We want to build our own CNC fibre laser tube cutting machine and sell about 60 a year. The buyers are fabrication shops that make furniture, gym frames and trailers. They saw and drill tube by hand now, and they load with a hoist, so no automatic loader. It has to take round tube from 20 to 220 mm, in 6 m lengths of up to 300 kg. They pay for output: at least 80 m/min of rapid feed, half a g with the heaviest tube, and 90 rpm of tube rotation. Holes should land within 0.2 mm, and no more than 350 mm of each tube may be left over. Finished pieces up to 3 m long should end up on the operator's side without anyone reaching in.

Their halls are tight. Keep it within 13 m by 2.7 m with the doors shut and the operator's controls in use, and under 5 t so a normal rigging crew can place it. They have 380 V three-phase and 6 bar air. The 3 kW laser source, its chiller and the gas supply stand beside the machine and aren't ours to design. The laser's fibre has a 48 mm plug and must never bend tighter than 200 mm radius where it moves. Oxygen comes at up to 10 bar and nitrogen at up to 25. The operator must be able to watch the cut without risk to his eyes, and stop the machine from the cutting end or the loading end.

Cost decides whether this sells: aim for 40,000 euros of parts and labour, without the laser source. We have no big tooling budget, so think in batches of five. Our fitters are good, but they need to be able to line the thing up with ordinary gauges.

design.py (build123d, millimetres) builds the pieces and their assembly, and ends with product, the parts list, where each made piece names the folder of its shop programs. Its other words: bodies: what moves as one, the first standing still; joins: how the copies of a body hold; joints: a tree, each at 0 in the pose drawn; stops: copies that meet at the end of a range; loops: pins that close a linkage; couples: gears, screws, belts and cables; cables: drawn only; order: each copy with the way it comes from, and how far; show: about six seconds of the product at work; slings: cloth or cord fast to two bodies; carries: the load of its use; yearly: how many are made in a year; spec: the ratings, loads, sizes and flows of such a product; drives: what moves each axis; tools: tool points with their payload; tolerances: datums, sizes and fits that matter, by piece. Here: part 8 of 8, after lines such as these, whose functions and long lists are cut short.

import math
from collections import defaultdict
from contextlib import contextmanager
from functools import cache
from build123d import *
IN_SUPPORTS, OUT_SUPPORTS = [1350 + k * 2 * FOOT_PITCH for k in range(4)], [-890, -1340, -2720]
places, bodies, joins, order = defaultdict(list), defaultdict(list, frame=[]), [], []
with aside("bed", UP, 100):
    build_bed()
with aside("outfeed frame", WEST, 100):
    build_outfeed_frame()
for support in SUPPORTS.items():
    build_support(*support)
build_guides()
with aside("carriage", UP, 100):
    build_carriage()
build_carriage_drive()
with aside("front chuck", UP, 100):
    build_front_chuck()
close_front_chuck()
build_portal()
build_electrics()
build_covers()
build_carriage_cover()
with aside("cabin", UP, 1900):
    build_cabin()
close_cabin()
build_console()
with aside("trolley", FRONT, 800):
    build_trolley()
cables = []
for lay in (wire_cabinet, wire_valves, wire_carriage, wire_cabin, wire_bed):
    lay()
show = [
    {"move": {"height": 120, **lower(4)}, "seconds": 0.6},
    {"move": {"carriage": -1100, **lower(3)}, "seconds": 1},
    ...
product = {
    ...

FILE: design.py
    # Rails
    #   380 to 400 V three-phase, 32 A: mains gland, 5 x 6 mm2, main breaker, filter; from there, through 6 A fuses, the cooler (1 A) and the 24 V supply (0.6 A)
    #     and, through the contactor and 20 A fuses, the five drives (4 x 2.5 mm2 each, 15 A in all at rated load).
    #   Earth goes to the earth bar on the panel, one conductor to a terminal, and from it to studs on the bed, the cabin, the cabinet and its door, and to the head; the motors have it in their cables.
    #   24 V, 10 A from the power supply: controller 1.9 A, screen 1.7 A, lubricator 0.8 A, valves 1.8 A, brake 0.5 A, focus motor 1 A, the rest 1.2 A.
    #   Air 6 to 8 bar, oxygen to 10 bar and nitrogen to 25 bar come in at the far wall, with the fibre and cooling water of the free-standing laser source.
    #     A booster gives the front jaws 10 bar. The two gases meet behind check valves, and share one 30 bar hose to the head.
    #   Oil: the lubricator feeds a distributor on the carriage, and this the four blocks and the rack. Gears and slides are greased by hand.
    # Motors; each has an absolute encoder on a 7 mm screened cable back to its drive
    #   Feed servo, 11 A and 28 A peak: feed drive (30 A peak), 4 x 2.5 mm2 through the energy chain.
    #   Rear chuck servo, 6 A and 18 A peak: rear chuck drive (20 A peak), 4 x 1.5 mm2 through the energy chain.
    #   Front chuck servo, the same: front chuck drive, 4 x 1.5 mm2 through the cabinet's lower slot.
    #   Cross and height servos, 2.8 A and 8.4 A peak: their drives (9 A peak), 4 x 0.75 mm2 through the upper slot.
    #   Height brake, 24 V 0.5 A: the interface board switches it for the height drive; two more cores in the motor cable.
    #   Focus motor: the controller, 7 mm cable. Nozzle stand-off: the height controller, 5 mm coaxial cable.
    #     Both reach the head through its own energy chain, with the fibre, the water, the gas and its earth; all are tied down at both end links.
    #   Laser source: one cable from the controller for its power, one from the safety relay for its interlock.
    # Valves and sensors, all on the bus terminal
    #   Rear jaw valves and both feed limit switches: one 8 mm cable through the energy chain; four hoses end at the rotary union.
    #   Front jaws: the valve terminal; four hoses end at the air ring's stator, and four go on from its rotor.
    #   Supports: one bus cable and one air hose from cylinder to cylinder, for each bed.
    #   Four slide limit switches, tube sensor, pressure switches, proportional valve, lubricator and stack light: a lead each.
    #   Gas solenoid valve, 0.3 A: the interface board. Nitrogen valve, 0.3 A, and dump valve, 0.1 A: outputs of the bus terminal, each through a contact of the safety relay.
    # Stop circuit: the buttons at the console and the tail lie in both channels of the safety relay, which stops the beam at once and, when the drives have braked,
    #   drops the contactor, their safe torque off and the interface board's supply, so that the brake grips and the gas shuts. It vents the supports by the dump valve,
    #   and their rod locks grip. The jaws' check valves keep the tube held. Only the reset button starts it again, and the beam needs the key switch.
    "cables": cables,
    "order": order,
    # The first stage is clocked true on the gear; then the pin holes are reamed through both.
    "tolerances": {"together": [["Stage plate", "Ring gear"]]},
    "carries": [{"on": [f"Support wheel-{k + 1}" for k in range(len(IN_SUPPORTS))], "newtons": 3000}],
    "show": show,
    "spec": {"grams": 4_500_000, "volts": 380},
}
